**Product**
A battery-powered fixed-wing survey drone that photographs land from the air.

**Who needs it**
- Survey operators who fly their own fleet daily, from fields without a runway or launcher, and pay for their own repairs.

**What it must do**
- Carry 0.6 kg of payload. The usual camera weighs 360 g: body 110 x 63 x 36 mm, lens 62 mm across and 32 mm long, looking straight down.
- Fly 1.3 hours on one charge at 22.2 V, the voltage of the fleet's chargers.
- Be launched by hand and land on grass.
- Balance with any camera from 360 to 600 g, without ballast.

**Limits**
- Take-off mass at most 7.5 kg; span at most 2.5 m.
- Every piece fits a transport case 1.3 m long inside.

**Loads and surroundings**
- Airspeed up to 25 m/s; a 3.8 g pull-up at full mass.
- 5 g in the launch, 10 g in a landing stop.
- Dry, dusty weather up to 40 °C.

**Field work and repair**
- Rigged and packed without tools.
- Battery and camera are changed with the wings on.
- A broken wing or tail panel is swapped on site. Motors, speed controllers and servos come out with hand tools.
- A person can cut all motor power from a place clear of any propeller, without relying on the autopilot.

**Business**
- 400 aircraft a year.
- Middle price: cost matters, but a lost flying day costs the operator more than a slightly dearer part.
- The maker assembles small aircraft. It has no laminating staff, and its moulding tools must open straight, without sliding cores.

---

**What the flight asks for**

I budget 6.5 kg at take-off, or 64 N. In the 3.8 g pull-up each wing lifts 6.5 x 9.81 x 3.8 / 2 = 121 N. The payload then presses with 22.4 N, which I round up to 23 N. A 1.95 kg battery presses with 73 N, pushes aft with 96 N in the launch and forward with 190 N in a 10 g stop.

A 16 Ah pack at 22.2 V holds 355 Wh. I allow 250 W in cruise, so 1.3 hours takes 325 Wh, or 92 %. That is a thin reserve, but a larger pack makes the hand launch harder.

**Two propellers, because the belly lands**

One nose propeller with the same disc area as two of 381 mm would be 539 mm across. On an axis 150 mm above the ground, an upright blade would reach 119 mm below ground level at touchdown. A tail pusher frees the nose but leaves the thrower's hands ahead of the disc. I put a tractor propeller on each wing, 297 mm from the centre. The nose stays free for the battery and the belly for the camera. Handholds in the pod's sides lie over 100 mm behind the discs. A stumble could still bring a hand into a running blade, so the autopilot holds both motors still until 0.2 s after the push of the throw has ended. Thrown at 6 m/s, the aircraft is then 1.2 m on, and its tail, which ends 0.8 m behind the hands, is past them. By then it may have dropped 0.2 m and be sinking at 2 m/s, which the launch test must measure. Thrown level, it would need another 7 / 8.9 = 0.8 s to reach its stall speed of 13 m/s, and fall some 3 m. It must be thrown nose up, at an angle still to be worked out. A jolt as strong as a throw could still start the motors in the hands. How strong a push must count is found with the propellers off. A second condition, such as airspeed, must be added before release.

The 15 x 8 propeller clears the pod by about 14 mm. I would like 20 mm, but the motors would have to move outward. A 16 inch propeller would leave about 2 mm.

Each motor turns 300 rpm per volt, which is 0.032 N m per ampere. The propeller takes 0.79 N m at 6,700 rpm, so the motor draws about 26 A, under the controller's 28 A limit. The motor bears only 16 A steadily, so the time at full throttle must be found at 40 °C. I estimate 29 N of static thrust each, 58 N together.

**A wing that fits the case**

A one-piece wing of 2.18 m cannot enter a 1.3 m case, so it splits at the pod into panels 980 mm long. The area is about 0.54 m². At 6.5 kg and a lift coefficient of 1.15 it stalls near 13 m/s, which is fast for a throw: the motors must supply the rest.

Two ground carbon tubes, 11.9 and 9.9 mm, run through the pod into sleeves in both wings. Lift centred about 0.48 m out gives some 50 N m at the side frame. The main tube alone would see 50,000 / 83 = 600 MPa. Sharing by stiffness, it takes 65 % and about 400 MPa. Lengthwise fibres should carry that, but a proof load must show it.

**Tail panels clear of the grass**

A level tailplane at the same root would sit about 200 mm above the ground, within reach of tall grass. Two panels at 41 degrees need no separate fin and only two servos, and their tips stand about 460 mm above the ground. Together they have 0.14 m². The price is that one failed servo disturbs both pitch and yaw.

At 25 m/s a panel lifts about 24 N, 174 mm outside its joint. The 5.95 mm tail spar, bored 4 mm, then sees 24 x 174 / 16.5 = 253 MPa. Its sleeve is bonded into a printed V joiner, and a 12 mm carbon boom carries the load forward to a plywood former.

**Pulling panels off without tools**

Screws would bring tools and loose pieces to the field. Each panel instead slides over a cone-nosed pin. A sprung 1.5 mm steel plate springs into the pin's groove, and a button with 1.8 mm of travel pushes it out again. The groove is 2.4 mm long, so the plate still drops in with tolerances against it; the cost is up to 0.9 mm of end play. The connectors mate in the same movement. Their pod halves float 0.5 mm sideways, so the spars bear first.

**Surfaces and servos**

The ruddervator is the harder case. With a hinge coefficient of 0.3 it needs 383 Pa x 0.024 m² x 0.064 m x 0.3 = 0.18 N m at full throw. The servo gives 0.3 x 19 / 15 = 0.38 N m at its peak and half of that steadily. Each servo sits in a printed box under a lid with two screws. No glue holds it, so it comes out with a screwdriver. Its lugs stand in slots, and its case has 0.1 mm on each side between the box's ribs. With 0.25 mm the surface could swing by 0.5 / 19, or 1.5 degrees, on its own; this way it is 0.6. Printed ribs can stray by 0.2 mm, so they are filed where a servo sticks and lined with tape where it rattles. At the servo's peak the lid takes 0.3 / 0.023 = 13 N. The hinges are pinned nylon points glued into drilled holes, so both foam skins stay closed.

**Balancing with the heaviest item**

The battery is strapped to a bent aluminium sled. Two thumb screws hold it in one of nine pairs of holes, 15 mm apart, and each step moves the balance point by about 6 mm. A 600 g camera moves it by only 0.24 x 53 / 5.3 = 2.4 mm; the other holes are for moulding weights that vary. The sled fits only the 16 Ah pack size.

**Foam outside, plywood inside**

Laminated shells need staff that the maker lacks. I mould the airframe in EPO bead foam at 45 g a litre, with 1.5 degrees of draft. Seats that lie across the pull are routed afterwards, and hinge holes are drilled.

- Glass-filled nylon, injection moulded: the eight root pieces, which must be thin, stiff and repeatable.
- Nylon printing: latches, saddles, covers and servo boxes, where 400 sets do not justify tools.
- Laser-cut 3 mm plywood: side frames and trays, which locate each other by tabs, and the nacelle ribs and tail former.
- Machined aluminium: the motor mounts, turned and drilled.

Motors, controllers, servos, carbon tubes, avionics and connectors are bought.

**Making the motors dead**

Pulling the anti-spark plug isolates everything. For daily use, a latching button under the tail opens three MOSFETs on the power board and cuts both motors without the autopilot. It lies 518 mm behind the propellers. Each motor has a 30 A fuse. Leads follow the side frames, clear of sled and camera; wing leads run in a covered channel.

**Assembly and service**

The plywood frame and its electronics are glued and screwed together first, then closed between the pod halves. Each root fitting is latched to its own panel while it is bonded into the pod, so the panel aligns it. The camera passes through the main hatch with the wings on, the battery only just. A screwed nacelle cover gives access to the speed controller, and one screw frees the motor with its mount. Glue would have to be cut to free the controller, so a releasable tie holds it against the saddle's shelf. The tie is laid in the shelf's slots before the foam goes on.

**Check against the brief**

- Payload 0.6 kg and camera fit: met. The lens passes a 64 mm hole. The floor sees about 13 MPa at 3.8 g; birch plywood takes 40 along its face grain, which must run across the pod.
- 1.3 hours at 22.2 V: to be tested; it rests on the 250 W estimate and leaves only 30 Wh for the climb.
- Hand launch: to be tested at full mass and nose up, because of the 13 m/s stall and the height lost before it reaches that speed.
- Landing on grass: to be tested. An upright blade clears the ground by 19.5 mm and touches at 5 degrees of bank. The controllers must park the blades level, and there is no mechanical brake behind them.
- Balance from 360 to 600 g: met by calculation.
- Mass: met. I expect about 5.1 kg with the light camera and 5.3 kg with the heaviest, of 7.5 kg allowed.
- Span: met, 2.18 m.
- Case: met. The pod with its airspeed probe is 1,162 mm long.
- 25 m/s and 3.8 g: to be tested by proof load.
- 5 g launch and 10 g stop: the battery sled holds by calculation, with 190 x 15 / 22.5 = 127 MPa at its stop, where 5052-H32 yields at 160; the whole aircraft is to be tested.
- Dust and 40 °C: to be tested. Scoops and slots cool the electronics but admit dust, and the motors have no seals. If dust does harm, filters must be added.
- Rigging without tools, and camera changes with the wings on: met. The spars leave 117 mm for the camera's 63 mm.
- Battery changes with the wings on: not yet shown. The sled lifts out between the hatch's rim and the main spar with about 1 mm to spare at each end, which the foam's tolerance can use up. The rim must be moved forward.
- Repairs: met for servos. Panel swaps are to be tested, since the spars have only 0.1 mm of play in a wing's sleeves and 0.05 mm in a tail's, and a spare's lock has 0.2 mm round the pin. Missed for motors and controllers: both come off their seats with hand tools, but their leads have no plugs and must be unsoldered. Each controller has seven leads, four of them from the motor, and its bay leaves only 26 mm before and behind it. Where the plugs lie, what holds them and how much slack draws them apart must still be worked out. A torn control surface is a bench job, since its hinges are glued.
- Motor cut-off clear of the propellers: met.
- Tools without sliding cores: met. Seats and holes across the pull are routed or drilled.
- Price: not costed. Parts and tools must be priced for 400 a year.

The model below doesn't yet have the plugs, the room for them or the moved hatch rim. I hold back its release for them, and first of all until the delayed motor start has been proved with the propellers off, because it protects the thrower.

design.py (build123d, millimetres) builds the pieces and their assembly, and ends with product, the parts list, where each made piece names the folder of its shop programs. Its other words: bodies: what moves as one, the first standing still; joins: how the copies of a body hold; joints: a tree, each at 0 in the pose drawn; after: joints that move first; holds_by: the pair that keeps a setting, or hand, or load; loose: taken away before the rest moves; stops: copies that meet at the end of a range; loops: pins that close a linkage; springs: their two ends; cables: drawn only; order: each copy with the way it comes from, and how far; show: about six seconds of the product at work; comes_out: pulls right out; in_place: wound, tied or threaded where it sits; yearly: how many are made in a year; spec: the ratings, loads, sizes and flows of such a product; aside: pushed off its place meanwhile; drives: what moves each axis; tools: tool points with their payload; balances: it walks, flies, swims or balances. Part 1 of 3:

FILE: design.py
"""Twin-motor V-tail survey drone: foam pod, plug-in wings and tail panels, two tractor propellers."""

import math
from functools import cache

from build123d import *


# The wing's leading edge is y = 0, the nose points to -y and the left wing to +x.
# The airframe's mouldings share that datum; tail pieces lie flat, with x along their panel.
CUT, KEEP = Mode.SUBTRACT, Mode.INTERSECT
FOAM_DRAFT = 1.5
GLUE = 0.1
SEAM = 0.5
PLY = 3
LEAD_IN = 0.5
TRAILING_EDGE = 3.2

# Pod and nacelle rows: y, half width, bottom, top, height of the widest line, fullness above and below it
POD = [
    (-262, 10, 143, 157, 150, 2.2, 2.2), (-258, 31, 129, 170, 149, 2.3, 2.6), (-246, 53, 112, 183, 146, 2.4, 2.7),
    (-220, 75, 90, 197, 139, 2.5, 2.8), (-180, 90, 62, 209, 130, 2.6, 2.9), (-130, 99, 39, 219, 122, 2.6, 3.2),
    (-60, 102, 22, 226, 116, 2.6, 3.7), (10, 105, 18, 230, 117, 2.9, 4.0), (100, 106, 18, 232, 120, 3.2, 4.0),
    (220, 107, 18, 232, 132, 3.2, 4.0), (320, 103, 27, 229, 150, 3.0, 3.4), (460, 77, 68, 222, 168, 2.7, 2.7),
    (620, 46, 122, 212, 178, 2.5, 2.4), (720, 37, 144, 208, 179, 2.4, 2.4), (800, 31, 157, 206, 181, 2.3, 2.4),
    (828, 21, 166, 202, 184, 2.3, 2.2), (840, 6, 179, 191, 185, 2.2, 2.2)]
# The room inside the pod
ROOM = [
    (-222, 59, 105, 184, 141, 2.5, 2.8), (-206, 69, 93, 190, 137, 2.5, 2.8),
    (-178, 80, 73, 196, 130, 2.7, 2.9), (-130, 89, 50, 201, 122, 2.9, 3.2), (-60, 92, 33, 202, 116, 3.0, 3.7),
    (10, 95, 29, 202, 117, 3.4, 4.0), (100, 96, 29, 202, 120, 3.8, 4.0), (220, 97, 29, 202, 132, 3.8, 4.0),
    (320, 94, 37, 205, 150, 3.8, 3.4), (460, 68, 78, 198, 168, 3.6, 2.7), (590, 42, 122, 194, 174, 2.8, 2.4),
    (660, 24, 142, 183, 166, 2.2, 2.4), (740, 15, 158, 182, 171, 2.2, 2.2)]
NACELLE = [
    (-13, 34, 170, 239, 190, 2.8, 2.6), (-5, 40, 159, 243, 190, 2.7, 2.8), (12, 44, 151, 246, 190, 2.6, 3.2),
    (50, 45, 149, 245, 190, 2.5, 3.4), (100, 42, 151, 234, 190, 2.4, 3.2), (150, 31, 168, 214, 190, 2.2, 2.5),
    (186, 14, 183, 198, 190, 2.0, 2.0)]
# The blend from the wing's trailing edge into the pod's side, about its own middle at FAIRING_X
FAIRING_X = 88
FAIRING = [
    (250, 6, 172, 192, 182, 2.0, 2.0), (270, 17, 163, 201, 182, 2.0, 2.0), (292, 22, 161, 202, 181, 2.0, 2.0),
    (318, 15, 163, 198, 180, 2.0, 2.0), (352, 4, 172, 186, 179, 2.0, 2.0)]

# Wing and tail rows: span station, y of leading and trailing edge, z of both, thickness in per cent
WING = [
    (110, 0, 285, 190, 180, 12), (190, 0, 285, 190, 180, 12), (300, 0, 280, 190, 180, 12), (500, 5, 272, 190, 181, 11.5),
    (745, 18, 266, 191, 182, 11), (915, 40, 261, 192, 183, 10.5), (990, 66, 258, 195, 185, 10),
    (1045, 104, 254, 201, 193, 9), (1072, 150, 249, 206, 204, 8), (1090, 212, 243, 212, 213, 11)]
CAMBER = 3
FIN = [
    (78, 636, 876, 0, 0, 9.5), (121, 658, 876, 0, 0, 9), (189, 679, 876, 0, 0, 8.5), (260, 697, 876, 0, 0, 8.5), (329, 716, 876, 0, 0, 8.5),
    (399, 736, 875, 0, 0, 8.5), (430, 758, 874, 0, 0, 8.5), (448, 800, 872, 0, 0, 8.5), (454, 840, 869, 0, 0, 11)]
DIHEDRAL, TAIL_Z = 41, 166
TAIL = Pos(0, 0, TAIL_Z) * Rot(0, -DIHEDRAL, 0)

# Root fittings: floor of the seat in the pod, joint face, mouth of the cuff, rear end of the cuff
ROOT_SEAT, ROOT_X, CUFF_X, CUFF_END = 78, 110, 138, 237
TAIL_SEAT, TAIL_ROOT, TAIL_CUFF, TAIL_CUFF_END = 30, 56, 76, 800
SKIRT, RIB, SKIRT_DRAFT = 1.7, 2, 1
# Gates (y, z) of the pod's fitting and of the cuff; each rib has a dimple for the other's scar
WING_GATES, TAIL_GATES = [(98, 194), (172, 192)], [(734, 0), (750, 0)]
# Spars: y, z, diameter, outer end of the spar, outer end of its sleeve
SPARS = [(70, 194.5, 12, 449.5, 520), (198, 189.5, 10, 411.5, 412)]
SLEEVE_WALL, SPAR_PLAY, OUTER_SPAR = 1, 0.2, (450, 812)  # the outer spar is bonded against a gauge, which sets the main spar's end play
# Spars are bought ground so much under the bore of their sleeves. A wing's two sleeves are bonded on one jig of two mandrels, which sets their pitch.
SLEEVE_PLAY, TAIL_PLAY = 0.1, 0.05
# Tail spar and peg: y, inner and outer end
TAIL_SPARS, TAIL_SPAR_D, TAIL_SPAR_Z, TAIL_BOSS = [(774, 4, 362), (667, 32, 97)], 6, -2, 21
TAIL_SLEEVE_D, TAIL_SLEEVE_L = TAIL_SPAR_D + 2 * SLEEVE_WALL, TAIL_ROOT - TAIL_SPARS[0][1]
# The joiner ties both tail sleeves together; a boom leads its twist and lift forward to a former
JOINER_Y, JOINER_L, JOINER_ARM = TAIL_SPARS[0][0], 20, 14
BOOM_D, BOOM_Z, BOOM_Y, FORMER_Y = 12, 181, 556, 560
BOOM_L = JOINER_Y + JOINER_L / 2 - BOOM_Y
FORMER, FORMER_WINDOW = [(16, 109), (41, 127), (51, 156), (51, 186), (36, 198)], [(12, 124), (30, 137), (38, 166)]
# Root connectors: y, z, width, height, depth
WING_PLUG, TAIL_PLUG = (135, 194, 34, 11, 14), (692, 0, 14, 6, 10)
# A receptacle floats further in its rib than spars (0.2 a side) and lock (0.8 endwise once bonded) let the panel move, so its contacts carry no load
FLOAT, END_FLOAT, CONTACT_L, PLUG_RIM, PLUG_RIM_T, PLUG_SEAT_T, BARB = 0.5, 0.9, 7, 2, 1, 1.7, 0.7
# Underside cover and the hollow bays over it (x from, x to, ceiling)
COVER_PLAN, COVER_Z = [(100, 56), (822, 56), (822, 180), (440, 180), (422, 213), (100, 213)], 187.4
UNDER_WING = 140
BAYS, BAY_Y = [(100, 264, 201), (332, 548, 199), (624, 812, 196)], (86, 170)

# Nacelle and drive
MOTOR_X, MOTOR_Z, ARM_Y = 297, 210, -17
# 15 x 8 inch: the largest stock propeller that clears the pod
PROP_D, PROP_PITCH, PROP_HUB, PROP_ANGLES = 381, 203, 10, (39, 26)
# Blade rows: radius, chord ahead of and behind the blade's axis, thickness
BLADE = [(6, 7, 7, 5.5), (22, 9, 10, 5.2), (40, 13, 21, 5), (56, 16, 30, 4.4), (90, 14, 21, 3.6), (125, 11, 14, 2.8), (160, 8, 9, 2), (PROP_D / 2, 5, 5, 1.2)]
MOTOR_D, MOTOR_SEAT, MOTOR_PCD = 52, 33, 25
FLANGE_D, FLANGE_T, SPIGOT_D, SPIGOT_L, MOUNT_BORE, MOUNT_BOLT = 36, 3, 13.9, 24, 8, 14
ARM_D, ARM_BORE, ARM_L, SADDLE_HALF, RIB_RING = 16, 14, 100, 21, 2.1
RIB_SLOT = MOTOR_X + SADDLE_HALF - SEAM, MOTOR_X + SADDLE_HALF + PLY + SEAM
ESC_BAY, ESC_BAY_HALF, SHELF_Z, POST_Z = (4, 112), 25, 180, 156
ESC_Y, ESC_TIE_Y, SHELF_T, SCREW_FLOOR = 58, 54, 1.8, 1.8
POSTS = [(x, y) for y in (24, 92) for x in (-17.5, 17.5)]

# Control surfaces: hinge line (y, z), ends, hinge stations, station of servo arm and horn
AILERON_LINE, AILERON_ENDS, AILERON_HINGES, AILERON_LINK = (210, 187), (540, 930), (565, 735, 905), 602
RUDDER_LINE, RUDDER_ENDS, RUDDER_HINGES, RUDDER_LINK = (812, 0), (41, 420), (125, 260, 395), 90
HINGE_GAP, END_GAP, NOSE_LAND, THROW = 1.4, 1.5, 4.6, 20
LEAF_D, LEAF_L, LEAF_HOLE, LEAF_DEPTH = 4, 22, 4.1, 24  # barbed hinge points, glued all round in drilled holes
SERVO_ARM, ROD_L, HORN_H, EYE_D = 15, 70, 16, 1.6
ROD_D, ROD_END, ROD_THREAD, CLEVIS_FORK, CLEVIS_L = 2, 13, 12, 8, 20
HORN_FOOT = ((-11, 11), (9, 35))
# Servo boxes: x = 0 at the servo's arm, z toward the lid
BOX_X, BOX_W, BOX_Z, BOX_WALL, LID_T, SERVO_MID, BOX_LEAD = (-41, 5), 35, (-7.2, 6), 1.2, 1.5, 5.5, 13
BOX_SCREWS = [(-22, -14.6), (-22, 14.6)]
AILERON_SERVO_Z, AILERON_HORN_Z, RUDDER_SERVO_Z, RUDDER_HORN_Z = 188, 183.5, 3, 3
AILERON_SERVO_Y = AILERON_LINE[0] - math.sqrt(ROD_L**2 - (AILERON_SERVO_Z - SERVO_ARM - AILERON_HORN_Z + HORN_H) ** 2)
RUDDER_SERVO_Y = RUDDER_LINE[0] - math.sqrt(ROD_L**2 - (RUDDER_SERVO_Z + SERVO_ARM - RUDDER_HORN_Z - HORN_H) ** 2)
AILERON_SERVO = Pos(AILERON_LINK, AILERON_SERVO_Y, AILERON_SERVO_Z)
RUDDER_SERVO = Pos(RUDDER_LINK, RUDDER_SERVO_Y, RUDDER_SERVO_Z) * Rot(0, 180, 0)  # outboard of its arm, clear of the cuff
OVER = Rot(180, 0, 0)
IN_BOX = Pos(0, SERVO_MID, 0) * OVER

# Push-button locks; their origin is on the pin's axis, at the inner face of the cuff's rib
WING_LOCK, TAIL_LOCK = (ROOT_X + RIB, 40, 195), (TAIL_ROOT + RIB, 715, 0)
PIN_D, PIN_NECK, PIN_HOLE, GROOVE_ROOM = 5, 3, 3.2, 0.6
PLATE_X, PLATE_T, PLATE_W, PLATE_Z, TANG_TOP = 7.75, 1.5, 11, (-3.8, 6.7), 13
LOCK_TRAVEL, LOCK_SPRING, SHELL_L, SHELL_W, SHELL_TOP = 1.8, 5.2, 13, 15, 8.2
BUTTON_D, BUTTON_HOLE = 8, 8.5
SPRING_D, SPRING_WIRE = 4, 0.4

# Hatches: half outlines (half width, y) of the lid and of the opening under it
MAIN_HATCH, MAIN_LEDGE = [(48, -130), (66, -60), (68, 150), (67, 184), (50, 228)], 207
MAIN_OPENING = [(42, -122), (59, -58), (61, 150), (60, 182), (46, 217)]
# The rear hatch leans aft by DOVETAIL: its nose lies under the deck, so that its only magnet is far from the compass
REAR_HATCH, REAR_LEDGE, REAR_SEAM, DOVETAIL = [(48, 372), (32, 548)], 204, 0.3, 35
REAR_WAY = Vector(0, math.sin(math.radians(DOVETAIL)), math.cos(math.radians(DOVETAIL)))
REAR_OPENING, REAR_RIBS = [(40, 404), (27, 529)], [(366, 407), (526, 552)]
MAGNET_Y, MAGNET_D, MAGNET_H = 538, 8, 3
# Slide latches; their origin is on the seam, and y points toward the hatch
LATCHES = [Pos(0, MAIN_HATCH[0][1], 218.5) * Rot(9, 0, 0), Pos(0, MAIN_HATCH[-1][1], 232) * Rot(0, 0, 180)]
LATCH_W, LATCH_L, LATCH_Z, KEEPER_L = 32, 30, (-6, 2), 11
BOLT_W, BOLT_Y, BOLT_Z, BOLT_TRAVEL, LATCH_SPRING, GRIP_Y = 12, (-17, 3.5), (-4.1, 0.1), 4.2, 11.5, -9
STRIKE_W, STRIKE_L, STRIKE_Z, RAMP = 14, 6, (-12, -5), 25  # the keeper's ramp that pushes the bolt back

# Fittings on the pod
ANTENNA_AT, ANTENNA_H, SEAT_D, SEAT_H, SEAT_FLANGE = (0, -171, 212), 225, 18, 11, 40
PITOT_AT, PITOT_D, PITOT_L, PITOT_STATIC = (0, -322, 186), 4, 128, 16  # the mouth stands 60 ahead of the nose
PITOT_COLLAR_D, PITOT_COLLAR = 7, (72, 86)
GNSS_AT, GNSS_W, GNSS_L, GNSS_DEPTH = Pos(0, 319, 228.5) * Rot(-2.3, 0, 0), 28, 90, 11
VENT_AT, KNOB_AT = Pos(0, 432, 222.5) * Rot(-3, 0, 0), (0, 518, 217)
SCOOP_AT = Location(Plane((102, 24, 128), (0, 0, 1), (1, 0, 0)))
BLISTER_W, BLISTER_L, BLISTER_H, BLISTER_HOLE = 36, 34, 11, [(-9, -20), (9, -20), (9, -5), (-9, -5)]
OUTLET_AT, OUTLET_W, OUTLET_L, OUTLET_DUCT = Pos(66, 248, 211) * Rot(0, 0, 14), 13, 54, 20
ARMING_AT, ARMING_D, ARMING_RIM = Pos(0, 460, 70) * Rot(198, 0, 0), 7, 10  # under the tail, clear of the propellers
PADS, PAD_W, PAD_L, PAD_T, PAD_RIM, BELLY_RIB = (35, 228), 160, 60, 20, 4.5, 16
PORT_D, WINDOW_D, WINDOW_T, WINDOW_Z = 54, 66, 2, 22
HANDHOLD_AT, HANDHOLD = Location(Plane((95, 108, 80), (0, 0, 1), (1, 0, 0))), (26, 90)  # for a two-handed launch, well behind the propellers

# Plywood frame and equipment
FRAME_X, TAB, TAB_PLAY = 61, 20, 0.2
BATTERY_TRAY_Z, BATTERY_TABS = 104, (-155, -88, -16)
FLOOR_Z, FLOOR_TABS = 62, (66, 166)
AVIONICS_Z, AVIONICS_TABS = 112, (238, 300)
BULKHEAD_Y, BULKHEAD_TABS = 216, (88,)
# The pack is strapped between the end stops of a sled, which two thumb screws clamp on rails. Along the sled, y counts from the pack's middle.
BATTERY, BATTERY_STRAPS = (76, 180, 66), (-45, 45)
SLED_W, SLED_L, SLED_T, STOP_W, STOP_H = 98, BATTERY[1] + 1, 1.5, 60, 16
TRIM_HOLES = range(76, -45, -15)
CLAMP_X, CLAMP_Y, KNOB_H, KNOB_FLOOR = 44.5, -52, 80, 4
RAIL_L, RAIL_H, RAIL_PEGS = 112, 3, [(-46, 4), (0, 8), (46, 4)]  # pegs: y and diameter
# In the sixth hole the aircraft balances at y = 82, 26 % of the mean chord; each hole moves that by 6, for other cameras and heavier mouldings
BATTERY_Y = CLAMP_Y - TRIM_HOLES[5]
LOADING_Y = -29  # here sled and pack lift out between the hatch's rim and the main spar
CAMERA_Y, CAMERA, LENS_D, CAMERA_STRAPS = 135, (110, 63, 36), 62, (-44, 44)
STRAP_W, STRAP_T, TIE_W, TIE_Z = 16, 1.2, 4.8, 137
BOARD_Y, BOARD_W, BOARD_L, BOARD_T, SPACER_H = 45, 110, 76, 1.6, 8
BOARD_HOLES = [(x, y) for y in (-33, 33) for x in (-50, 50)]
# The battery lead's solder pads and the motors' XT60 sockets (plus, minus), and the small sockets on the power board
BOARD_PADS = {"battery": [(49, -20), (49, -6)], "left": [(-26, -14), (-33.2, -14)], "right": [(-26, -29), (-33.2, -29)]}
BOARD_FUSES = [(-7, BOARD_PADS[side][0][1]) for side in ("left", "right")]  # the pegs of the two fuse holders
BOARD_SOCKETS = {"autopilot": (-17, 29), "left": (37, 33), "right": (6, 33), "arming": (12, -2.6)}
PILOT_Y, RECEIVER_AT, RADIO_AT = 262, (0, 355), (-12, 435)
PILOT, PILOT_PAD_T = (44, 84, 14), 5
BATTERY_PLUG, AIRSPEED_AT = (40, 150, 21, 10, 25), (-FRAME_X, -30, 126)
# The pack's leads (plus, minus) are 150 long and reach the main plug from every trim hole; their slack lies in a loop behind it
BATTERY_LOOPS = [[(8, 50, 148), (10, 70, 150), (15, 79, 162), (20, 74, 176), (22, 53, 187), (30, 43, 197), (44, 37, 198)],
                 [(-7, 46, 150), (-9, 66, 152), (-5, 77, 163), (3, 75, 177), (17, 58, 189), (30, 49, 199), (45, 46, 198)]]
CLIPS, LEADS_X = [(71, 140, 90), (212, 130, 0)], FRAME_X - 2.8  # clips: y, z and slope of the leads in them


# ---------------------------------------------------------------- features


def block(xs, ys, zs, mode=Mode.ADD, at=Location()):
    """A box between two values on each axis."""
    with Locations(at * Pos(sum(xs) / 2, sum(ys) / 2, sum(zs) / 2)):
        Box(*(abs(b - a) for a, b in (xs, ys, zs)), mode=mode)


def boss(d, zs, x=0, y=0, mode=Mode.ADD, at=Location()):
    """An upright cylinder."""
    with Locations(at * Pos(x, y, sum(zs) / 2)):
        Cylinder(d / 2, abs(zs[1] - zs[0]), mode=mode)


def barrel(d, xs, y=0, z=0, mode=Mode.ADD):
    """A cylinder along the span."""
    boss(d, xs, y, z, mode, Plane.YZ.location)


def lengthwise(d, ys, x=0, z=0, mode=Mode.ADD):
    """A cylinder along the pod."""
    boss(d, ys, z, x, mode, Plane.ZX.location)


def outline(points, radius=0, plane=Plane.XY):
    """A sketch of a polygon with rounded corners."""
    turning = sum(a[0] * b[1] - a[1] * b[0] for a, b in zip(points, [*points[1:], points[0]]))
    with BuildSketch(plane) as sketch:
        Polygon(*(points if turning > 0 else points[::-1]), align=None)
        if radius:
            fillet(sketch.vertices(), radius)
    return sketch.sketch


def corners(xs, ys):
    return [(xs[0], ys[0]), (xs[1], ys[0]), (xs[1], ys[1]), (xs[0], ys[1])]


def about(middle, size):
    return middle - size / 2, middle + size / 2


def whole(half):
    return [*half, *((-x, y) for x, y in reversed(half))]


def pocket(points, floor, mouth, radius=3, inset=0):
    """A moulded pocket: its outline holds at the floor, and it widens toward the mouth."""
    depth = floor - mouth
    with BuildPart() as tool:
        with BuildSketch(Plane.XY.offset(mouth)):
            add(outline(points, radius))
            offset(amount=abs(depth) * math.tan(math.radians(FOAM_DRAFT)) - inset)
        extrude(amount=abs(depth), dir=(0, 0, math.copysign(1, depth)), taper=FOAM_DRAFT)
    return tool.part


def channel(plane, across, z, d, length, depth=50):
    """A round-topped groove with drafted flanks that opens downward."""
    r, lean = d / 2, math.radians(FOAM_DRAFT)
    side, rise, flare = r * math.cos(lean), r * math.sin(lean), depth * math.tan(lean)
    with BuildPart() as tool:
        with BuildSketch(plane):
            with BuildLine():
                ThreePointArc((across - side, z + rise), (across, z + r), (across + side, z + rise))
                Polyline((across + side, z + rise), (across + side + flare, z + rise - depth), (across - side - flare, z + rise - depth), (across - side, z + rise))
            make_face()
        extrude(amount=length, dir=plane.z_dir)
    return tool.part


def mirrored(piece):
    with BuildPart() as other:
        add(piece)
        mirror(about=Plane.YZ, mode=Mode.REPLACE)
    return other.part


# ---------------------------------------------------------------- skins


def even(rows, count):
    """Rows at even steps, on curves through the given ones that never overshoot them."""
    steps = [math.hypot(b[0] - a[0], max(abs(v - u) for u, v in zip(a[1:4], b[1:4]))) for a, b in zip(rows, rows[1:])]
    rates = [[(v - u) / h for u, v in zip(a, b)] for a, b, h in zip(rows, rows[1:], steps)]
    slopes = [rates[0], *([2 * p * q / (p + q) if p * q > 0 else 0 for p, q in zip(a, b)] for a, b in zip(rates, rates[1:])), rates[-1]]
    out = []
    for i in range(count):
        s, k = i * sum(steps) / (count - 1), 0
        while k < len(steps) - 1 and s > steps[k]:
            s, k = s - steps[k], k + 1
        t, h = s / steps[k], steps[k]
        out.append([(1 + 2 * t) * (1 - t) ** 2 * a + t * (1 - t) ** 2 * h * p + t * t * (3 - 2 * t) * b + t * t * (t - 1) * h * q
                    for a, b, p, q in zip(rows[k], rows[k + 1], slopes[k], slopes[k + 1])])
    return out


def hoop(y, half, bottom, top, mid, above, below, left_only):
    """A full-shouldered oval across the pod, or its left half."""
    points = []
    for k in range(17):
        across, up = math.sin(math.pi * k / 16), math.cos(math.pi * k / 16)
        power, high = (above, top - mid) if up > 0 else (below, mid - bottom)
        reach = (abs(across) ** power + abs(up) ** power) ** (-1 / power)
        points.append(Vector(half * across * reach, y, mid + high * up * reach))
    way = Vector(half * math.pi / 16, 0, 0)
    left = Edge.make_spline(points, [way, -way], parameters=list(range(17)), scale=False)
    return Wire([left, Edge.make_line(points[-1], points[0]) if left_only else left.mirror(Plane.YZ)])


def hull(rows, count, left_only=False):
    return Solid.make_loft([hoop(*row, left_only) for row in even(rows, count)])


def aerofoil(x, lead, trail, z_lead, z_trail, thick, camber=0, grow=0, end=None):
    """A NACA four-digit section with a blunt trailing edge, grown all round by grow and cut off at y = end."""
    chord, count = trail - lead, 14
    last = (end - lead) / chord if end else 1

    def spot(t):
        u = last * (1 - math.cos(t * math.pi / 2))
        half = thick * chord / 20 * (0.2969 * u**0.5 - 0.126 * u - 0.3516 * u**2 + 0.2843 * u**3 - 0.1036 * u**4) + u * TRAILING_EDGE / 2
        mean = camber * chord / 100 * (1 - ((u - 0.4) / (0.4 if u < 0.4 else 0.6)) ** 2)
        return Vector(x, lead + u * chord, z_lead + u * (z_trail - z_lead) + mean - math.copysign(half, t))

    points = []
    for k in range(-count, count + 1):
        along = (spot(k / count + 0.001) - spot(k / count - 0.001)).normalized()
        points.append(spot(k / count) + (Vector(0, along.Z, -along.Y) + along * int(k / count)) * grow)
    return Wire([Edge.make_spline(points, parameters=list(range(len(points)))), Edge.make_line(points[-1], points[0])])


def stub(tail, x0, x1, grow, end=None):
    """The root section of the wing or the tail, grown by grow at x0 and opening with draft toward x1."""
    row, camber = (FIN[0], 0) if tail else (WING[0], CAMBER)
    flare = abs(x1 - x0) * math.tan(math.radians(SKIRT_DRAFT))
    return Solid.make_loft([aerofoil(x0, *row[1:], camber, grow, end), aerofoil(x1, *row[1:], camber, grow + flare, end)], ruled=True)


@cache
def pod_skin(left_only=False):
    return hull(POD, 56, left_only)


@cache
def nacelle_skin(wall=0):
    return hull([(y, half - wall, bottom + wall, top - wall, *rest) for y, half, bottom, top, *rest in NACELLE], 18)


@cache
def wing_skin():
    return Solid.make_loft([aerofoil(*row, CAMBER) for row in even(WING, 36)])


@cache
def wing_with_nacelle():
    with BuildPart() as body:
        add(wing_skin())
        add(Pos(MOTOR_X, 0, 0) * nacelle_skin())
    return body.part


@cache
def fin_skin():
    with BuildPart() as body:
        add(Solid.make_loft([aerofoil(*row) for row in even(FIN, 24)]))
        extrude(Face(aerofoil(*FIN[0])), FIN[0][0] - TAIL_SEAT, dir=(-1, 0, 0))
    return body.part


# ---------------------------------------------------------------- pod


def tail_seat():
    """The floor of a tail socket's seat, in the tail's own frame."""
    floor = Face(aerofoil(TAIL_SEAT, *FIN[0][1:], grow=SKIRT + 0.65, end=TAIL_CUFF_END + 2))
    return floor.fillet_2d(3.2, floor.vertices())


def outlet_seat(height=30):
    """The seat of an air outlet with its duct."""
    with BuildPart() as tool:
        with BuildSketch():
            SlotOverall(OUTLET_L + 2 * GLUE, OUTLET_W + 2 * GLUE, rotation=90)
        extrude(amount=height)
        boss(9, (-24, 0), 0, OUTLET_DUCT)
    return tool.part


def blister_seat(at, depth, mode=CUT):
    """A flat for a scoop or vent, and the air hole under it."""
    add(at * pocket(corners(about(0, BLISTER_W + 0.4), (-BLISTER_L - 0.2, 0.2)), 0, 12, 1.4), mode=mode)
    add(at * pocket(BLISTER_HOLE, -depth, 1), mode=mode)


def latch_seat(at, mode=CUT):
    add(at * pocket(corners(about(0, LATCH_W + 2 * GLUE), (-LATCH_L - GLUE, KEEPER_L + GLUE)), LATCH_Z[0], 8, 2), mode=mode)


def rear_plug(half=REAR_HATCH, inset=0):
    """The rear hatch's outline, drawn out along the way that the hatch leaves by."""
    with BuildPart() as tool:
        with BuildSketch(Plane.XY.offset(REAR_LEDGE)):
            add(outline(whole(half), 12))
            if inset:
                offset(amount=-inset)
        extrude(amount=70, dir=REAR_WAY)
    return tool.part


def joiner_blank(play=0):
    """A filled V whose ends lie in the floors of the tail seats."""
    low, high = about(TAIL_SPAR_Z, JOINER_ARM + 2 * play)
    half = [(TAIL * Pos(station, 0, z)).position for station, z in ((1, low), (TAIL_SEAT + 4 * play, low), (TAIL_SEAT + 4 * play, high))]
    with BuildPart() as blank:
        extrude(outline(whole([(p.X, p.Z) for p in half]), plane=Plane.XZ.offset(-JOINER_Y)), JOINER_L / 2 + play, both=True)
    return blank.part


@cache
def pod_openings():
    """The room in the pod, and all that opens toward its centre plane."""
    with BuildPart() as room:
        add(hull(ROOM, 40))
        block((FRAME_X + PLY, 120), (-12, 298), (164, 230), CUT)  # the shoulder behind the wing root
        for ys in REAR_RIBS:
            block((-120, 120), ys, (REAR_LEDGE - MAGNET_H - 5, 230), CUT)  # a rib under each end of the rear hatch
        block(*(about(0, size + 16) for size in HANDHOLD), (-8, 20), CUT, HANDHOLD_AT)
        for y in PADS:
            block((-120, 120), about(y, BELLY_RIB), (0, FLOOR_Z), CUT)  # a rib from each landing pad to the floor
        block((-10, FRAME_X + PLY), (0, 236), (150, 201))
        block((-10, FRAME_X + PLY), about(SPARS[0][0], 60), (150, MAIN_LEDGE + 1))
        add(pocket(whole(MAIN_HATCH), MAIN_LEDGE, 240, 12))
        add(rear_plug())
        for opening, ledge in ((MAIN_OPENING, MAIN_LEDGE), (REAR_OPENING, REAR_LEDGE)):
            add(pocket(whole(opening), 176, ledge + 2, 8, 0.8))
        block((-1, 27), about(TAIL_PLUG[0], 16), (174, 189))  # way for the tail's leads
        add(joiner_blank(GLUE))
        lengthwise(BOOM_D + 2 * GLUE, (BOOM_Y, JOINER_Y), 0, BOOM_Z)
        with BuildSketch(Plane.XZ.offset(-FORMER_Y - PLY / 2)):
            add(outline(whole(FORMER), 8))
            offset(amount=GLUE)
        extrude(amount=PLY / 2 + GLUE, both=True)
        # Spine
        for at in LATCHES:
            latch_seat(at, Mode.ADD)
        add(GNSS_AT * pocket(corners(about(0, GNSS_W + 2 * GLUE), about(0, GNSS_L + 2 * GLUE)), -GNSS_DEPTH, 6))
        boss(8, (-40, 0), 0, -32, at=GNSS_AT)
        boss(SEAT_D + 2 * GLUE, (-SEAT_H, 10), at=Pos(ANTENNA_AT))
        block(about(0, SEAT_FLANGE + 1), about(0, SEAT_FLANGE + 1), (-30, -SEAT_H), at=Pos(ANTENNA_AT))
        boss(MAGNET_D + GLUE, (REAR_LEDGE - MAGNET_H, REAR_LEDGE + 1), 0, MAGNET_Y)
        for d, end in ((PITOT_D, PITOT_L), (PITOT_COLLAR_D, PITOT_COLLAR[1])):
            lengthwise(d + GLUE, (PITOT_AT[1], PITOT_AT[1] + end), 0, PITOT_AT[2])
        # Belly: arming button, camera port and flats for the pads
        boss(ARMING_D + 2 * GLUE, (-16, 0), at=ARMING_AT)
        boss(ARMING_RIM + 6, (0, 8), at=ARMING_AT)
        boss(PORT_D, (0, 45), 0, CAMERA_Y)
        boss(WINDOW_D + 2, (0, WINDOW_Z + WINDOW_T), 0, CAMERA_Y)
        for y in PADS:
            add(pocket(corners(about(0, PAD_W + 1), about(y, PAD_L + 1)), PAD_T, 10, 15))
    return room.part


@cache
def pod_outside():
    """The left half, solid, with its fairing, the plinths of the pads, its handhold and the seats of root fitting and scoop."""
    with BuildPart() as pod:
        add(pod_skin(True))
        add(Pos(FAIRING_X, 0, 0) * hull(FAIRING, 14))
        with BuildPart():
            for y in PADS:
                add(pocket(corners(about(0, PAD_W + 2 * PAD_RIM), about(y, PAD_L + 2 * PAD_RIM)), PAD_T - 3, 50, 15 + PAD_RIM))
            split(bisect_by=Plane.YZ)
        add(HANDHOLD_AT * pocket(corners(*(about(0, size) for size in HANDHOLD)), 0, 16, 10), mode=CUT)
        add(stub(False, ROOT_SEAT, ROOT_X + 5, SKIRT + 0.75), mode=CUT)
        for y, z, d, *_ in SPARS:
            barrel(d + 1, (50, ROOT_X), y, z, CUT)
        block((50, ROOT_SEAT + 1), about(WING_PLUG[0], 40), about(WING_PLUG[1] - 2, 18), CUT)
        blister_seat(SCOOP_AT, 16)
    return pod.part


@cache
def make_pod_left():
    with BuildPart() as pod:
        add(pod_outside())
        add(pod_openings(), mode=CUT)
        extrude(TAIL * tail_seat(), TAIL_ROOT - TAIL_SEAT, dir=Plane(TAIL).x_dir, mode=CUT)
        add(OUTLET_AT * outlet_seat(), mode=CUT)
    return pod.part


def make_pod_right():
    return mirrored(make_pod_left())


def hatch_plug(top=240):
    return pocket(whole(MAIN_HATCH), MAIN_LEDGE, top, 12, SEAM)


def make_main_hatch():
    with BuildPart() as hatch:
        add(pod_skin())
        add(hatch_plug(), mode=KEEP)
        add(pocket(whole([(32, -85), (46, -45), (48, 10)]), 215, MAIN_LEDGE - 1, 8), mode=CUT)
        add(pocket(whole([(50, 20), (54, 150), (46, 200)]), 220, MAIN_LEDGE - 1, 8), mode=CUT)
        for at in LATCHES:
            latch_seat(at)
            add(pocket(corners(about(0, STRIKE_W + 1), about(at.position.Y, 2 * STRIKE_L + 4)), MAIN_LEDGE - 1, 240, 1), mode=CUT)  # the bolt meets no foam
    return hatch.part


def make_rear_hatch():
    with BuildPart() as hatch:
        add(pod_skin())
        add(rear_plug(inset=REAR_SEAM), mode=KEEP)
        blister_seat(VENT_AT, 22)
        boss(12.2, (0, 10), mode=CUT, at=Pos(KNOB_AT))
        boss(6.2, (-8.5, 0), mode=CUT, at=Pos(KNOB_AT))
        boss(MAGNET_D + GLUE, (REAR_LEDGE - 1, REAR_LEDGE + MAGNET_H), 0, MAGNET_Y, CUT)
    return hatch.part


def rib_holes(x, bores, plug, play, lock, pin_hole, scar):
    """What passes a root rib: spars or sleeves, connector and lock pin."""
    for y, z, d in bores:
        barrel(d, about(x, 80), y, z, CUT)
    block(about(x, 8), about(plug[0], plug[2] + 2 * play), about(plug[1], plug[3] + 2 * play), CUT)
    barrel(pin_hole, about(x, 6), lock[1], lock[2], CUT)
    barrel(7, about(x, 0.8), *scar, CUT)


def receptacle_seat(x, plug):
    """The rib steps back under the rim of the floating receptacle"""
    y, z, width, height, _ = plug
    for margin, xs, mode in ((PLUG_RIM + FLOAT + RIB, (x - PLUG_SEAT_T - PLUG_RIM_T, x), Mode.ADD), (PLUG_RIM + FLOAT, (x - PLUG_RIM_T, x), CUT)):
        block(xs, about(y, width + 2 * margin), about(z, height + 2 * margin), mode)


def spar_bosses(x, spars, length, wall=1.6, mode=Mode.ADD):
    """Drafted bosses behind a root rib"""
    for y, z, d in spars:
        with Locations(Pos(x - length / 2, y, z) * Rot(0, -90, 0)):
            Cone(d / 2 + wall, d / 2 + wall - length * math.tan(math.radians(SKIRT_DRAFT)), length, mode=mode)


WING_SPAR_HOLES = [(y, z, d + SPAR_PLAY) for y, z, d, *_ in SPARS]
WING_SLEEVE_HOLES = [(y, z, d + 2 * (SLEEVE_WALL + GLUE)) for y, z, d, *_ in SPARS]
TAIL_SPAR_HOLES = [(y, TAIL_SPAR_Z, TAIL_SPAR_D + 2 * GLUE) for y, *_ in TAIL_SPARS]
# The socket is drilled for the spar's sleeve, and reamed H7 for the peg
TAIL_SOCKET_HOLES = [(TAIL_SPARS[0][0], TAIL_SPAR_Z, TAIL_SLEEVE_D + 2 * GLUE), (TAIL_SPARS[1][0], TAIL_SPAR_Z, TAIL_SPAR_D)]


@cache
def make_root_fitting_left():
    with BuildPart() as fitting:
        add(stub(False, ROOT_X, ROOT_SEAT, SKIRT + GLUE))
        add(stub(False, ROOT_X - RIB, ROOT_SEAT - 1, GLUE), mode=CUT)
        spar_bosses(ROOT_X - RIB, WING_SPAR_HOLES, 6)
        receptacle_seat(ROOT_X, WING_PLUG)
        rib_holes(ROOT_X, WING_SPAR_HOLES, WING_PLUG, FLOAT, WING_LOCK, PIN_HOLE, WING_GATES[1])
    return fitting.part


def make_root_fitting_right():
    return mirrored(make_root_fitting_left())


@cache
def make_tail_socket_left(drilled=True):
    with BuildPart() as socket:
        add(stub(True, TAIL_ROOT, TAIL_SEAT, SKIRT + GLUE, TAIL_CUFF_END))
        add(stub(True, TAIL_ROOT - RIB, TAIL_SEAT - 1, GLUE, TAIL_CUFF_END), mode=CUT)
        spar_bosses(TAIL_ROOT - RIB, TAIL_SOCKET_HOLES, TAIL_BOSS)
        with BuildPart():  # a web ties the sleeve's boss to the skirt
            extrude(outline(corners(about(TAIL_SPARS[0][0], 1.6), (-15, 15)), plane=Plane.YZ.offset(TAIL_ROOT - RIB)), TAIL_BOSS - 2, dir=(-1, 0, 0), taper=0.6)
            add(stub(True, TAIL_ROOT, TAIL_SEAT, SKIRT / 2, TAIL_CUFF_END), mode=KEEP)
        spar_bosses(TAIL_ROOT + 1, TAIL_SOCKET_HOLES, 25, -0.2, CUT)  # cored under size
        receptacle_seat(TAIL_ROOT, TAIL_PLUG)
        rib_holes(TAIL_ROOT, TAIL_SOCKET_HOLES if drilled else [], TAIL_PLUG, FLOAT, TAIL_LOCK, PIN_HOLE, TAIL_GATES[1])
    return socket.part


def make_tail_socket_right():
    return mirrored(make_tail_socket_left())


def make_tail_joiner():
    """Both tail sleeves and the boom are bonded into it"""
    with BuildPart() as joiner:
        add(joiner_blank())
        for at in both(TAIL * Pos(TAIL_SPARS[0][1], JOINER_Y, TAIL_SPAR_Z) * ALONG_X):
            boss(TAIL_SLEEVE_D + 2 * GLUE, (0, TAIL_SLEEVE_L), mode=CUT, at=at)
        lengthwise(BOOM_D + 2 * GLUE, about(JOINER_Y, JOINER_L), 0, BOOM_Z, CUT)
        chamfer(joiner.edges().filter_by(GeomType.CIRCLE).filter_by(lambda e: e.arc_center.Z > BOOM_Z - 1), LEAD_IN)
    return joiner.part


def make_tail_former():
    """Lies flat; its rim is glued into a groove of the pod, and the tail's leads pass its window"""
    with BuildPart() as former:
        with BuildSketch():
            add(outline(whole(FORMER), 8))
            add(outline(whole(FORMER_WINDOW), 5), mode=CUT)
            with Locations((0, BOOM_Z)):
                Circle(BOOM_D / 2 + GLUE, mode=CUT)
        extrude(amount=PLY)
    return former.part


def make_blister():
    """Air scoop on the pod's sides and, turned round, the vent on the rear hatch."""
    wall = 1.4
    with BuildPart() as blister:
        for inset, mode in ((0, Mode.ADD), (wall, CUT)):
            for angle in (0, 20, 40, 58, 74):
                size = math.cos(math.radians(angle))
                with BuildSketch(Plane.XZ.offset((BLISTER_L - 1 - inset) * math.sin(math.radians(angle)))):
                    Ellipse((BLISTER_W / 2 - 1) * size - inset, BLISTER_H * size - inset)
            loft(mode=mode)
        block((-30, 30), (-50, 5), (-20, 0.5), CUT)
        with BuildSketch():
            add(outline(corners(about(0, BLISTER_W), (-BLISTER_L, 0)), 1))
            add(outline(BLISTER_HOLE, 3), mode=CUT)
        extrude(amount=1.2)
    return blister.part


def make_air_outlet_left():
    """A louvred trough; its rim follows the fall of the pod's shoulder."""
    with BuildPart() as outlet:
        with BuildSketch():
            SlotOverall(OUTLET_L, OUTLET_W, rotation=90)
        extrude(amount=20)
        with BuildSketch(Plane.XY.offset(1.2)):
            SlotOverall(OUTLET_L - 2.4, OUTLET_W - 2.4, rotation=90)
        extrude(amount=20, mode=CUT)
        for y in (-15, -5, 5, 15):
            block(about(0, OUTLET_W - 1), about(y, 1.2), (9, 20))
        boss(9, (-1, 2), 0, OUTLET_DUCT, CUT)
        split(bisect_by=Plane((0, 0, 14.5), z_dir=(0.33, -0.07, 1)), keep=Keep.BOTTOM)
    return outlet.part


def make_air_outlet_right():
    return mirrored(make_air_outlet_left())


def make_gnss_cover():
    with BuildPart() as cover:
        with BuildSketch(Plane.XY.offset(-GNSS_DEPTH)):
            RectangleRounded(GNSS_W, GNSS_L, 3)
        extrude(amount=GNSS_DEPTH + 1.5)
        fillet(cover.edges().group_by(Axis.Z)[-1], 1)
        with BuildSketch(Plane.XY.offset(-GNSS_DEPTH)):
            RectangleRounded(GNSS_W - 2.4, GNSS_L - 2.4, 1.8)
        extrude(amount=GNSS_DEPTH + 0.3, mode=CUT)
    return cover.part


def make_hatch_knob():
    with BuildPart() as knob:
        revolve(outline([(0, -8), (2.5, -8), (3, -7.5), (3, 0), (6, 0), (6, 2), (4.5, 3.5), (8.5, 6), (8.5, 8), (7, 9), (0, 9)], plane=Plane.XZ), Axis.Z)
    return knob.part


def make_antenna_seat():
    with BuildPart() as seat:
        boss(SEAT_D, (-SEAT_H, 0))
        chamfer(seat.edges().sort_by(Axis.Z)[-1], 0.5)
        with BuildSketch(Plane.XY.offset(-SEAT_H)):  # the flange under the deck takes the whip's leverage
            RectangleRounded(SEAT_FLANGE, SEAT_FLANGE, 4)
        extrude(amount=-2.5)
        boss(12, (-SEAT_H - 3, -5), mode=CUT)
        boss(6.6, (-SEAT_H, 0), mode=CUT)  # SMA bulkhead, 1/4-36, with its 8 mm hexagon
        with BuildSketch(Plane.XY.offset(-5)):
            RegularPolygon(4.15, 6, major_radius=False)
        extrude(amount=3, mode=CUT)
    return seat.part


def make_landing_pad():
    with BuildPart() as pad:
        with BuildSketch():
            RectangleRounded(PAD_W, PAD_L, 15)
        extrude(amount=PAD_T)
    return pad.part


# ---------------------------------------------------------------- hatch latches

BOLT_WAY = about(0, BOLT_W + 0.6), (BOLT_Z[0] - 0.3, BOLT_Z[1] + 0.3)
RAMP_SLOPE = math.tan(math.radians(RAMP))


def make_latch_body():
    with BuildPart() as body:
        extrude(outline(corners(about(0, LATCH_W), (-LATCH_L, -SEAM)), 2, Plane.XY.offset(LATCH_Z[0])), LATCH_Z[1] - LATCH_Z[0])
        chamfer(body.edges().group_by(Axis.Z)[-1], 0.8)
        block(BOLT_WAY[0], (BOLT_Y[0] - BOLT_TRAVEL, 0), BOLT_WAY[1], CUT)
        block(about(0, SPRING_D + 0.6), (BOLT_Y[0] - LATCH_SPRING, 0), BOLT_WAY[1], CUT)
        block(about(0, 6.6), (GRIP_Y - 2 - BOLT_TRAVEL - 0.3, GRIP_Y + 2), (0, 3), CUT)
        for x in (-11.2, 11.2):
            block(about(x, 6.4), (-LATCH_L + 2, -2.5), (LATCH_Z[0], 0), CUT)
    return body.part


def make_latch_bolt():
    with BuildPart() as bolt:
        (tail, tip), (low, high), rise = BOLT_Y, BOLT_Z, 3.4
        side = [(tail, low), (tip, low), (tip, high - rise), (tip - rise * RAMP_SLOPE, high), (tail, high)]
        extrude(outline(side, plane=Plane.YZ), BOLT_W / 2, both=True)
        block(about(0, 6 + 2 * GLUE), about(GRIP_Y, 4 + 2 * GLUE), BOLT_Z, CUT)
    return bolt.part


def make_latch_grip():
    with BuildPart() as grip:
        extrude(outline(corners(about(0, 16), about(GRIP_Y, 14)), 3, Plane.XY.offset(LATCH_Z[1] + 0.3)), 1.5)
        for step in (-4, 0, 4):
            block(about(0, 11), about(GRIP_Y + step, 1.5), (3.8, 4.8))
        block(about(0, 6), about(GRIP_Y, 4), (BOLT_Z[0] + 0.3, 3))
    return grip.part


def make_latch_keeper():
    with BuildPart() as keeper:
        extrude(outline(corners(about(0, LATCH_W), (SEAM, KEEPER_L)), 2, Plane.XY.offset(LATCH_Z[0])), LATCH_Z[1] - LATCH_Z[0])
        chamfer(keeper.edges().group_by(Axis.Z)[-1], 0.8)
        block(about(0, STRIKE_W), (SEAM, STRIKE_L), STRIKE_Z)
        low, high = STRIKE_Z
        extrude(outline([(SEAM, high), (SEAM, low), (SEAM + (high - low) * RAMP_SLOPE, low)], plane=Plane.YZ), STRIKE_W / 2, both=True, mode=CUT)
        block(BOLT_WAY[0], (0, 7), BOLT_WAY[1], CUT)
        extrude(outline([(8, 1), (10, 1), (10, 4.8), (6, 4.8), (6, 3.6), (8, 3.6)], plane=Plane.YZ), 10, both=True)  # a lip to lift the hatch by
    return keeper.part


def tube(d, bore, length, lead_in=0):
    with BuildPart() as piece:
        with BuildSketch():
            Circle(d / 2)
            Circle(bore / 2, mode=CUT)
        extrude(amount=length)
        if lead_in:
            chamfer(piece.edges().filter_by(GeomType.CIRCLE).group_by(SortBy.RADIUS)[-1], lead_in)
    return piece.part


def make_latch_spring():
    return tube(SPRING_D, SPRING_D - 2 * SPRING_WIRE, LATCH_SPRING)


# ---------------------------------------------------------------- wing and tail locks

SHELL_FOOT = PLATE_Z[0] - LOCK_SPRING
PLATE_WAY = about(PLATE_X, PLATE_T + 0.3)
GROOVE = PLATE_WAY[0], PLATE_WAY[1] + GROOVE_ROOM  # longer than the plate's way, so that a plate that the cone has pushed over still drops in
# Half section of the pin (radius, station along it): M3 tail, relief, shank, groove, cone
PIN_TAIL, PIN_TIP, PIN_RELIEF = -2 * RIB - 5.5, 14, 1.5
PIN = [(0, PIN_TAIL), (1.1, PIN_TAIL), (1.5, PIN_TAIL + 0.4), (1.5, -RIB - PIN_RELIEF), (1.15, -RIB - PIN_RELIEF), (1.15, -RIB), (PIN_D / 2, -RIB),
       (PIN_D / 2, GROOVE[0]), (PIN_NECK / 2, GROOVE[0]), (PIN_NECK / 2, GROOVE[1]), (PIN_D / 2, GROOVE[1]), (PIN_D / 2, 10.3), (0.8, PIN_TIP), (0, PIN_TIP)]


def make_lock_pin():
    with BuildPart() as pin:
        revolve(outline(PIN, plane=Plane.XZ), Axis.Z)
    return pin.part


def make_lock_shell():
    with BuildPart() as shell:
        block((0, SHELL_L), about(0, SHELL_W), (SHELL_FOOT, SHELL_TOP))
        barrel(PIN_D + 0.4, (0, SHELL_L), mode=CUT)
        chamfer(shell.edges().filter_by(GeomType.CIRCLE).sort_by(Axis.X)[0], 0.5)
        block(PLATE_WAY, about(0, PLATE_W + 0.5), (SHELL_FOOT, PLATE_Z[1]), CUT)
        block(PLATE_WAY, about(0, 4.5), (0, SHELL_TOP), CUT)
        boss(SPRING_D + 0.6, (SHELL_FOOT, PLATE_Z[0] + 0.1), PLATE_X, 0, CUT)
    return shell.part


def make_lock_cap():
    with BuildPart() as cap:
        block((0, SHELL_L), about(0, SHELL_W), (SHELL_FOOT - 1.2, SHELL_FOOT))
        boss(2.8, (SHELL_FOOT, SHELL_FOOT + 1.2), PLATE_X)
    return cap.part


def make_lock_plate():
    """Lies flat; the lower edge of its eye drops into the pin's groove."""
    low, high = -PIN_NECK / 2 - 0.1, PIN_D / 2 + LOCK_TRAVEL + 0.6
    with BuildPart() as plate:
        with BuildSketch():
            add(outline(whole([(1.3, PLATE_Z[0] - 1.5), (1.3, PLATE_Z[0]), (PLATE_W / 2, PLATE_Z[0]), (PLATE_W / 2, PLATE_Z[1]), (2, PLATE_Z[1]), (2, TANG_TOP)]), 0.2))
            with Locations((0, (low + high) / 2)):
                SlotOverall(high - low, PIN_D + 1, rotation=90, mode=CUT)
        extrude(amount=PLATE_T)
    return plate.part


def make_lock_button():
    with BuildPart() as button:
        boss(BUTTON_D, (SHELL_TOP + LOCK_TRAVEL, 18), PLATE_X)
        fillet(button.edges().sort_by(Axis.Z)[-1], 1.2)
        block(about(PLATE_X, PLATE_T + 2 * GLUE), about(0, 4 + 2 * GLUE), (SHELL_TOP, TANG_TOP), CUT)
    return button.part


def make_lock_spring():
    return tube(SPRING_D, SPRING_D - 2 * SPRING_WIRE, LOCK_SPRING)


# ---------------------------------------------------------------- wings


def lock_notch(lock):
    """Room for the lock under the cuff"""
    block((lock[0] - 5, lock[0] + PIN_TIP + 1), about(lock[1], SHELL_W + 1), about(lock[2], 60), CUT)


def hinge_drilled(moulding, line, stations, way):
    """A moulding with the holes of its hinge points, drilled forward (way -1) or aft (1) from the hinge line"""
    r = LEAF_HOLE / 2
    with BuildPart() as drill:
        revolve(outline([(0, 0), (r, 0), (r, way * (LEAF_DEPTH - 0.6 * r)), (0, way * LEAF_DEPTH)]), Axis.Y)
    with BuildPart() as piece:
        add(moulding)
        with Locations(*((x, *line) for x in stations)):
            add(drill.part, mode=CUT)
    return piece.part


def servo_seat(at):
    """The pocket of a servo box"""
    with BuildPart() as tool:
        extrude(outline(corners((BOX_X[0] - 0.3, BOX_X[1] + 0.3), about(0, BOX_W + 0.6)), 1.5, Plane.XY.offset(BOX_Z[0])), 25)
    return at * tool.part


def control_surface(skin, line, ends, link, horn_z, way):
    """What lies behind a hinge line, its nose bevelled above and below the hinges."""
    y, (low, high), back = line[0] + HINGE_GAP / 2, about(line[1], NOSE_LAND), 30 * math.tan(math.radians(THROW))
    with BuildPart() as surface:
        add(skin)
        nose = [(y + back, high + 30), (y, high), (y, low), (y + back, low - 30), (y + 100, low - 30), (y + 100, high + 30)]
        extrude(outline(nose, plane=Plane.YZ.offset(ends[0] + END_GAP)), ends[1] - ends[0] - 2 * END_GAP, mode=KEEP)
        block(about(link, 2 * HORN_FOOT[0][1] + 0.4), (line[0] + HORN_FOOT[1][0] - 0.2, line[0] + HORN_FOOT[1][1] + 0.2), (horn_z, horn_z + 10 * way), CUT)
    return surface.part


def cover_plug(inset=0):
    return pocket(COVER_PLAN, COVER_Z, UNDER_WING, 6, inset)


def underside_openings():
    """What passes both the wing and its cover"""
    block((ROOT_X - 15, ROOT_X + RIB), (-10, 300), (150, 230), CUT)
    add(pocket(corners(about(MOTOR_X, 2 * ESC_BAY_HALF), ESC_BAY), 204, UNDER_WING), mode=CUT)
    add(servo_seat(AILERON_SERVO * IN_BOX), mode=CUT)


def wing_moulding():
    with BuildPart() as wing:
        add(wing_with_nacelle())
        add(cover_plug(), mode=CUT)
        underside_openings()
        for y, z, d, _, end in SPARS:
            add(channel(Plane.YZ.offset(ROOT_X), y, z, d + 2 * SLEEVE_WALL + GLUE, end + 2 * GLUE - ROOT_X, 10), mode=CUT)
        add(channel(Plane.YZ.offset(ROOT_X), *SPARS[0][:2], SPARS[0][2] + GLUE, OUTER_SPAR[1] + 1 - ROOT_X, 9), mode=CUT)
        for x0, x1, ceiling in BAYS:
            add(pocket(corners((x0, x1), BAY_Y), ceiling, COVER_Z - 1, 6), mode=CUT)
        # Ways for the leads, the stub arm and the saddle
        add(pocket(corners((250, 345), (92, 142)), 200, COVER_Z - 1), mode=CUT)
        add(pocket(corners((535, AILERON_LINK - 27), about(AILERON_SERVO_Y + SERVO_MID - BOX_LEAD, 8)), 193, COVER_Z - 1), mode=CUT)
        add(channel(Plane.XZ.offset(-ARM_Y - ARM_L - 2), MOTOR_X, MOTOR_Z, ARM_D + 3.4, ARM_L + 10, 70), mode=CUT)
        extrude(outline([(100, 186), (207, 186), (207, 193), (202, 198), (140, 199.8), (100, 199.8)], plane=Plane.YZ.offset(RIB_SLOT[0])), PLY + 2 * SEAM, mode=CUT)
        lock_notch(WING_LOCK)
        block(AILERON_ENDS, (AILERON_LINE[0] - HINGE_GAP / 2, 300), (160, 220), CUT)
    return wing.part


@cache
def make_wing_left():
    return hinge_drilled(wing_moulding(), AILERON_LINE, AILERON_HINGES, -1)


def make_wing_right():
    return mirrored(make_wing_left())


@cache
def make_spar_cover_left():
    y, z, d, _, end = SPARS[1]
    with BuildPart() as cover:
        add(wing_with_nacelle())
        add(cover_plug(2 * GLUE), mode=KEEP)
        underside_openings()
        barrel(d + 2 * SLEEVE_WALL + GLUE, (ROOT_X, end + 1), y, z, CUT)
        barrel(d + 2 * (SLEEVE_WALL + RIB_RING + GLUE), RIB_SLOT, y, z, CUT)
    return cover.part


def make_spar_cover_right():
    return mirrored(make_spar_cover_left())


def aileron_moulding():
    return control_surface(wing_skin(), AILERON_LINE, AILERON_ENDS, AILERON_LINK, AILERON_HORN_Z, -1)

@cache
def make_aileron_left():
    return hinge_drilled(aileron_moulding(), AILERON_LINE, AILERON_HINGES, 1)


def make_aileron_right():
    return mirrored(make_aileron_left())


CUFF_SIZES = {False: (ROOT_X, CUFF_X, CUFF_END, WING_SLEEVE_HOLES, WING_PLUG, WING_LOCK), True: (TAIL_ROOT, TAIL_CUFF, TAIL_CUFF_END, TAIL_SPAR_HOLES, TAIL_PLUG, TAIL_LOCK)}


def cuff(tail, drilled=True):
    """A root rib with a skirt that wraps the panel's nose and is open at the back."""
    root, mouth, end, spars, plug, lock = CUFF_SIZES[tail]
    with BuildPart() as piece:
        add(stub(tail, root, mouth, SKIRT + GLUE, end))
        add(stub(tail, root + RIB, mouth + 1, GLUE), mode=CUT)
        rib_holes(root, spars, plug, GLUE, lock, PIN_D + 0.4, (TAIL_GATES if tail else WING_GATES)[0])
        if drilled:
            boss(BUTTON_HOLE, (lock[2], lock[2] + 30), lock[0] + PLATE_X, lock[1], CUT)
    return piece.part


@cache
def make_wing_cuff_left():
    return cuff(tail=False)


def make_wing_cuff_right():
    return mirrored(make_wing_cuff_left())


# ---------------------------------------------------------------- nacelles


def make_saddle():
    """Ties the stub arm to the main sleeve, and carries the speed controller and the cover"""
    y1, z1, d1, *_ = SPARS[0]
    with BuildPart() as saddle:
        lengthwise(ARM_D + 3.2, (20, ARM_Y + ARM_L + 1.5), 0, MOTOR_Z)
        barrel(d1 + 5.2, (-SADDLE_HALF, SADDLE_HALF), y1, z1)
        extrude(outline([(20, SHELF_Z + 1), (96, SHELF_Z + 1), (84, 203), (20, 203)], plane=Plane.YZ), 1, both=True)
        block((-SADDLE_HALF, SADDLE_HALF), about(y1, 2), (SHELF_Z + 1, z1))
        with BuildSketch(Plane.XY.offset(SHELF_Z)):
            add(outline(corners((-SADDLE_HALF, SADDLE_HALF), (POSTS[0][1] - 4, POSTS[-1][1] + 4)), 3))
            with Locations((-10, 46), (10, 46)):
                SlotOverall(34, 10, rotation=90, mode=CUT)
        extrude(amount=SHELF_T)
        block((-2, 2), about(ESC_TIE_Y, TIE_W + 1), (SHELF_Z + SHELF_T, SHELF_Z + SHELF_T + 2), CUT)  # the controller's tie passes the web
        for x, y in POSTS:
            boss(5.6, (POST_Z, SHELF_Z), x, y)
            boss(1.7, (POST_Z, POST_Z + 9), x, y, CUT)
        lengthwise(ARM_D + 2 * GLUE, (0, ARM_Y + ARM_L), 0, MOTOR_Z, CUT)
        barrel(d1 + 2 * SLEEVE_WALL + 2 * GLUE, (-30, 30), y1, z1, CUT)
        mouths = saddle.edges().filter_by(GeomType.CIRCLE).filter_by(lambda e: e.is_closed and d1 / 2 < e.radius < ARM_D / 2 + 0.5 and e.arc_center.Y < y1 + 1)
        chamfer(mouths, LEAD_IN)
    return saddle.part


def make_nacelle_rib():
    """Passes the nacelle's twist on to the rear sleeve; the servo's lead runs through its slot"""
    (y1, *_), (y2, *_) = SPARS
    with BuildPart() as rib:
        with BuildSketch():
            add(outline([(y1, COVER_Z), (y2, COVER_Z), (y2, 196), (140, 199.5), (108, 199.5), (y1, 203)]))
            for y, z, d, *_ in SPARS:
                with Locations((y, z)):
                    Circle(d / 2 + SLEEVE_WALL + RIB_RING)
                    Circle(d / 2 + SLEEVE_WALL + GLUE, mode=CUT)
            with Locations((127, 193.4)):
                SlotOverall(20, 5, mode=CUT)
        extrude(amount=PLY)
    return rib.part


def make_nacelle_cover():
    with BuildPart() as cover:
        add(nacelle_skin())
        extrude(outline(corners(about(0, 2 * ESC_BAY_HALF + 1), (ESC_BAY[0] - 0.5, ESC_BAY[1] + 0.5)), 4, Plane.XY.offset(UNDER_WING)), 30, mode=KEEP)
        with BuildPart(mode=CUT):
            add(nacelle_skin(1.6))
            for x, y in POSTS:
                boss(8, (UNDER_WING, POST_Z), x, y, CUT)
        for x, y in POSTS:
            boss(2.4, (UNDER_WING, POST_Z), x, y, CUT)
            boss(5, (UNDER_WING, POST_Z - SCREW_FLOOR), x, y, CUT)
        with BuildSketch(Plane.XY.offset(UNDER_WING)):  # cooling slots
            with Locations(*((x, 80) for x in (-8, 0, 8))):
                SlotOverall(36, 4, rotation=90)
        extrude(amount=25, mode=CUT)
    return cover.part


MOTOR_HOLES = [(MOTOR_PCD / 2 * math.cos(a), MOTOR_PCD / 2 * math.sin(a)) for a in map(math.radians, (45, 135, 225, 315))]
MOUNT_CHAMFER = 0.5


def make_motor_mount():
    """The motor's face is z = 0: four M3 on a 25 mm circle. The spigot is bolted into the stub arm"""
    with BuildPart() as mount:
        boss(FLANGE_D, (-FLANGE_T, 0))
        boss(SPIGOT_D, (-FLANGE_T - SPIGOT_L, -FLANGE_T))
        chamfer(mount.edges().sort_by(Axis.Z)[0], MOUNT_CHAMFER)
        boss(MOUNT_BORE, (-40, 0), mode=CUT)
        for x, y in MOTOR_HOLES:
            boss(3.4, (-FLANGE_T, 0), x, y, CUT)
        lengthwise(3, (-10, 10), 0, -FLANGE_T - MOUNT_BOLT, CUT)
    return mount.part


# ---------------------------------------------------------------- tail


def tail_pockets():
    """The pockets of servo box and plug, which open upward"""
    return [servo_seat(RUDDER_SERVO * IN_BOX), pocket(corners((TAIL_ROOT - 3, TAIL_CUFF - 0.5), about(TAIL_PLUG[0], TAIL_PLUG[2] + 2)), -4, 15, 1)]


def tail_moulding():
    root = TAIL_ROOT + RIB
    with BuildPart() as panel:
        add(fin_skin())
        block((0, root), (600, 900), (-30, 30), CUT)
        block((0, RUDDER_ENDS[1]), (RUDDER_LINE[0] - HINGE_GAP / 2, 900), (-30, 30), CUT)
        for y, start, end in TAIL_SPARS:
            add(channel(Plane.YZ.offset(start), y, TAIL_SPAR_Z, TAIL_SPAR_D + GLUE, end - start + 0.5, 15), mode=CUT)
        lock_notch(TAIL_LOCK)
        add(tail_pockets(), mode=CUT)
        add(pocket([(68, 688), (80, 688), (130, 732), (130, 738), (124, 738), (76, 696), (68, 696)], -3, -15, 1.5), mode=CUT)  # the lead's groove
    return panel.part


@cache
def make_tail_panel_left():
    return hinge_drilled(tail_moulding(), RUDDER_LINE, RUDDER_HINGES, -1)


def make_tail_panel_right():
    return mirrored(make_tail_panel_left())


def ruddervator_moulding():
    return control_surface(fin_skin(), RUDDER_LINE, RUDDER_ENDS, RUDDER_LINK, RUDDER_HORN_Z, 1)


@cache
def make_ruddervator_left():
    return hinge_drilled(ruddervator_moulding(), RUDDER_LINE, RUDDER_HINGES, 1)


def make_ruddervator_right():
    return mirrored(make_ruddervator_left())


@cache
def make_tail_cuff_left():
    return cuff(tail=True)


def make_tail_cuff_right():
    return mirrored(make_tail_cuff_left())
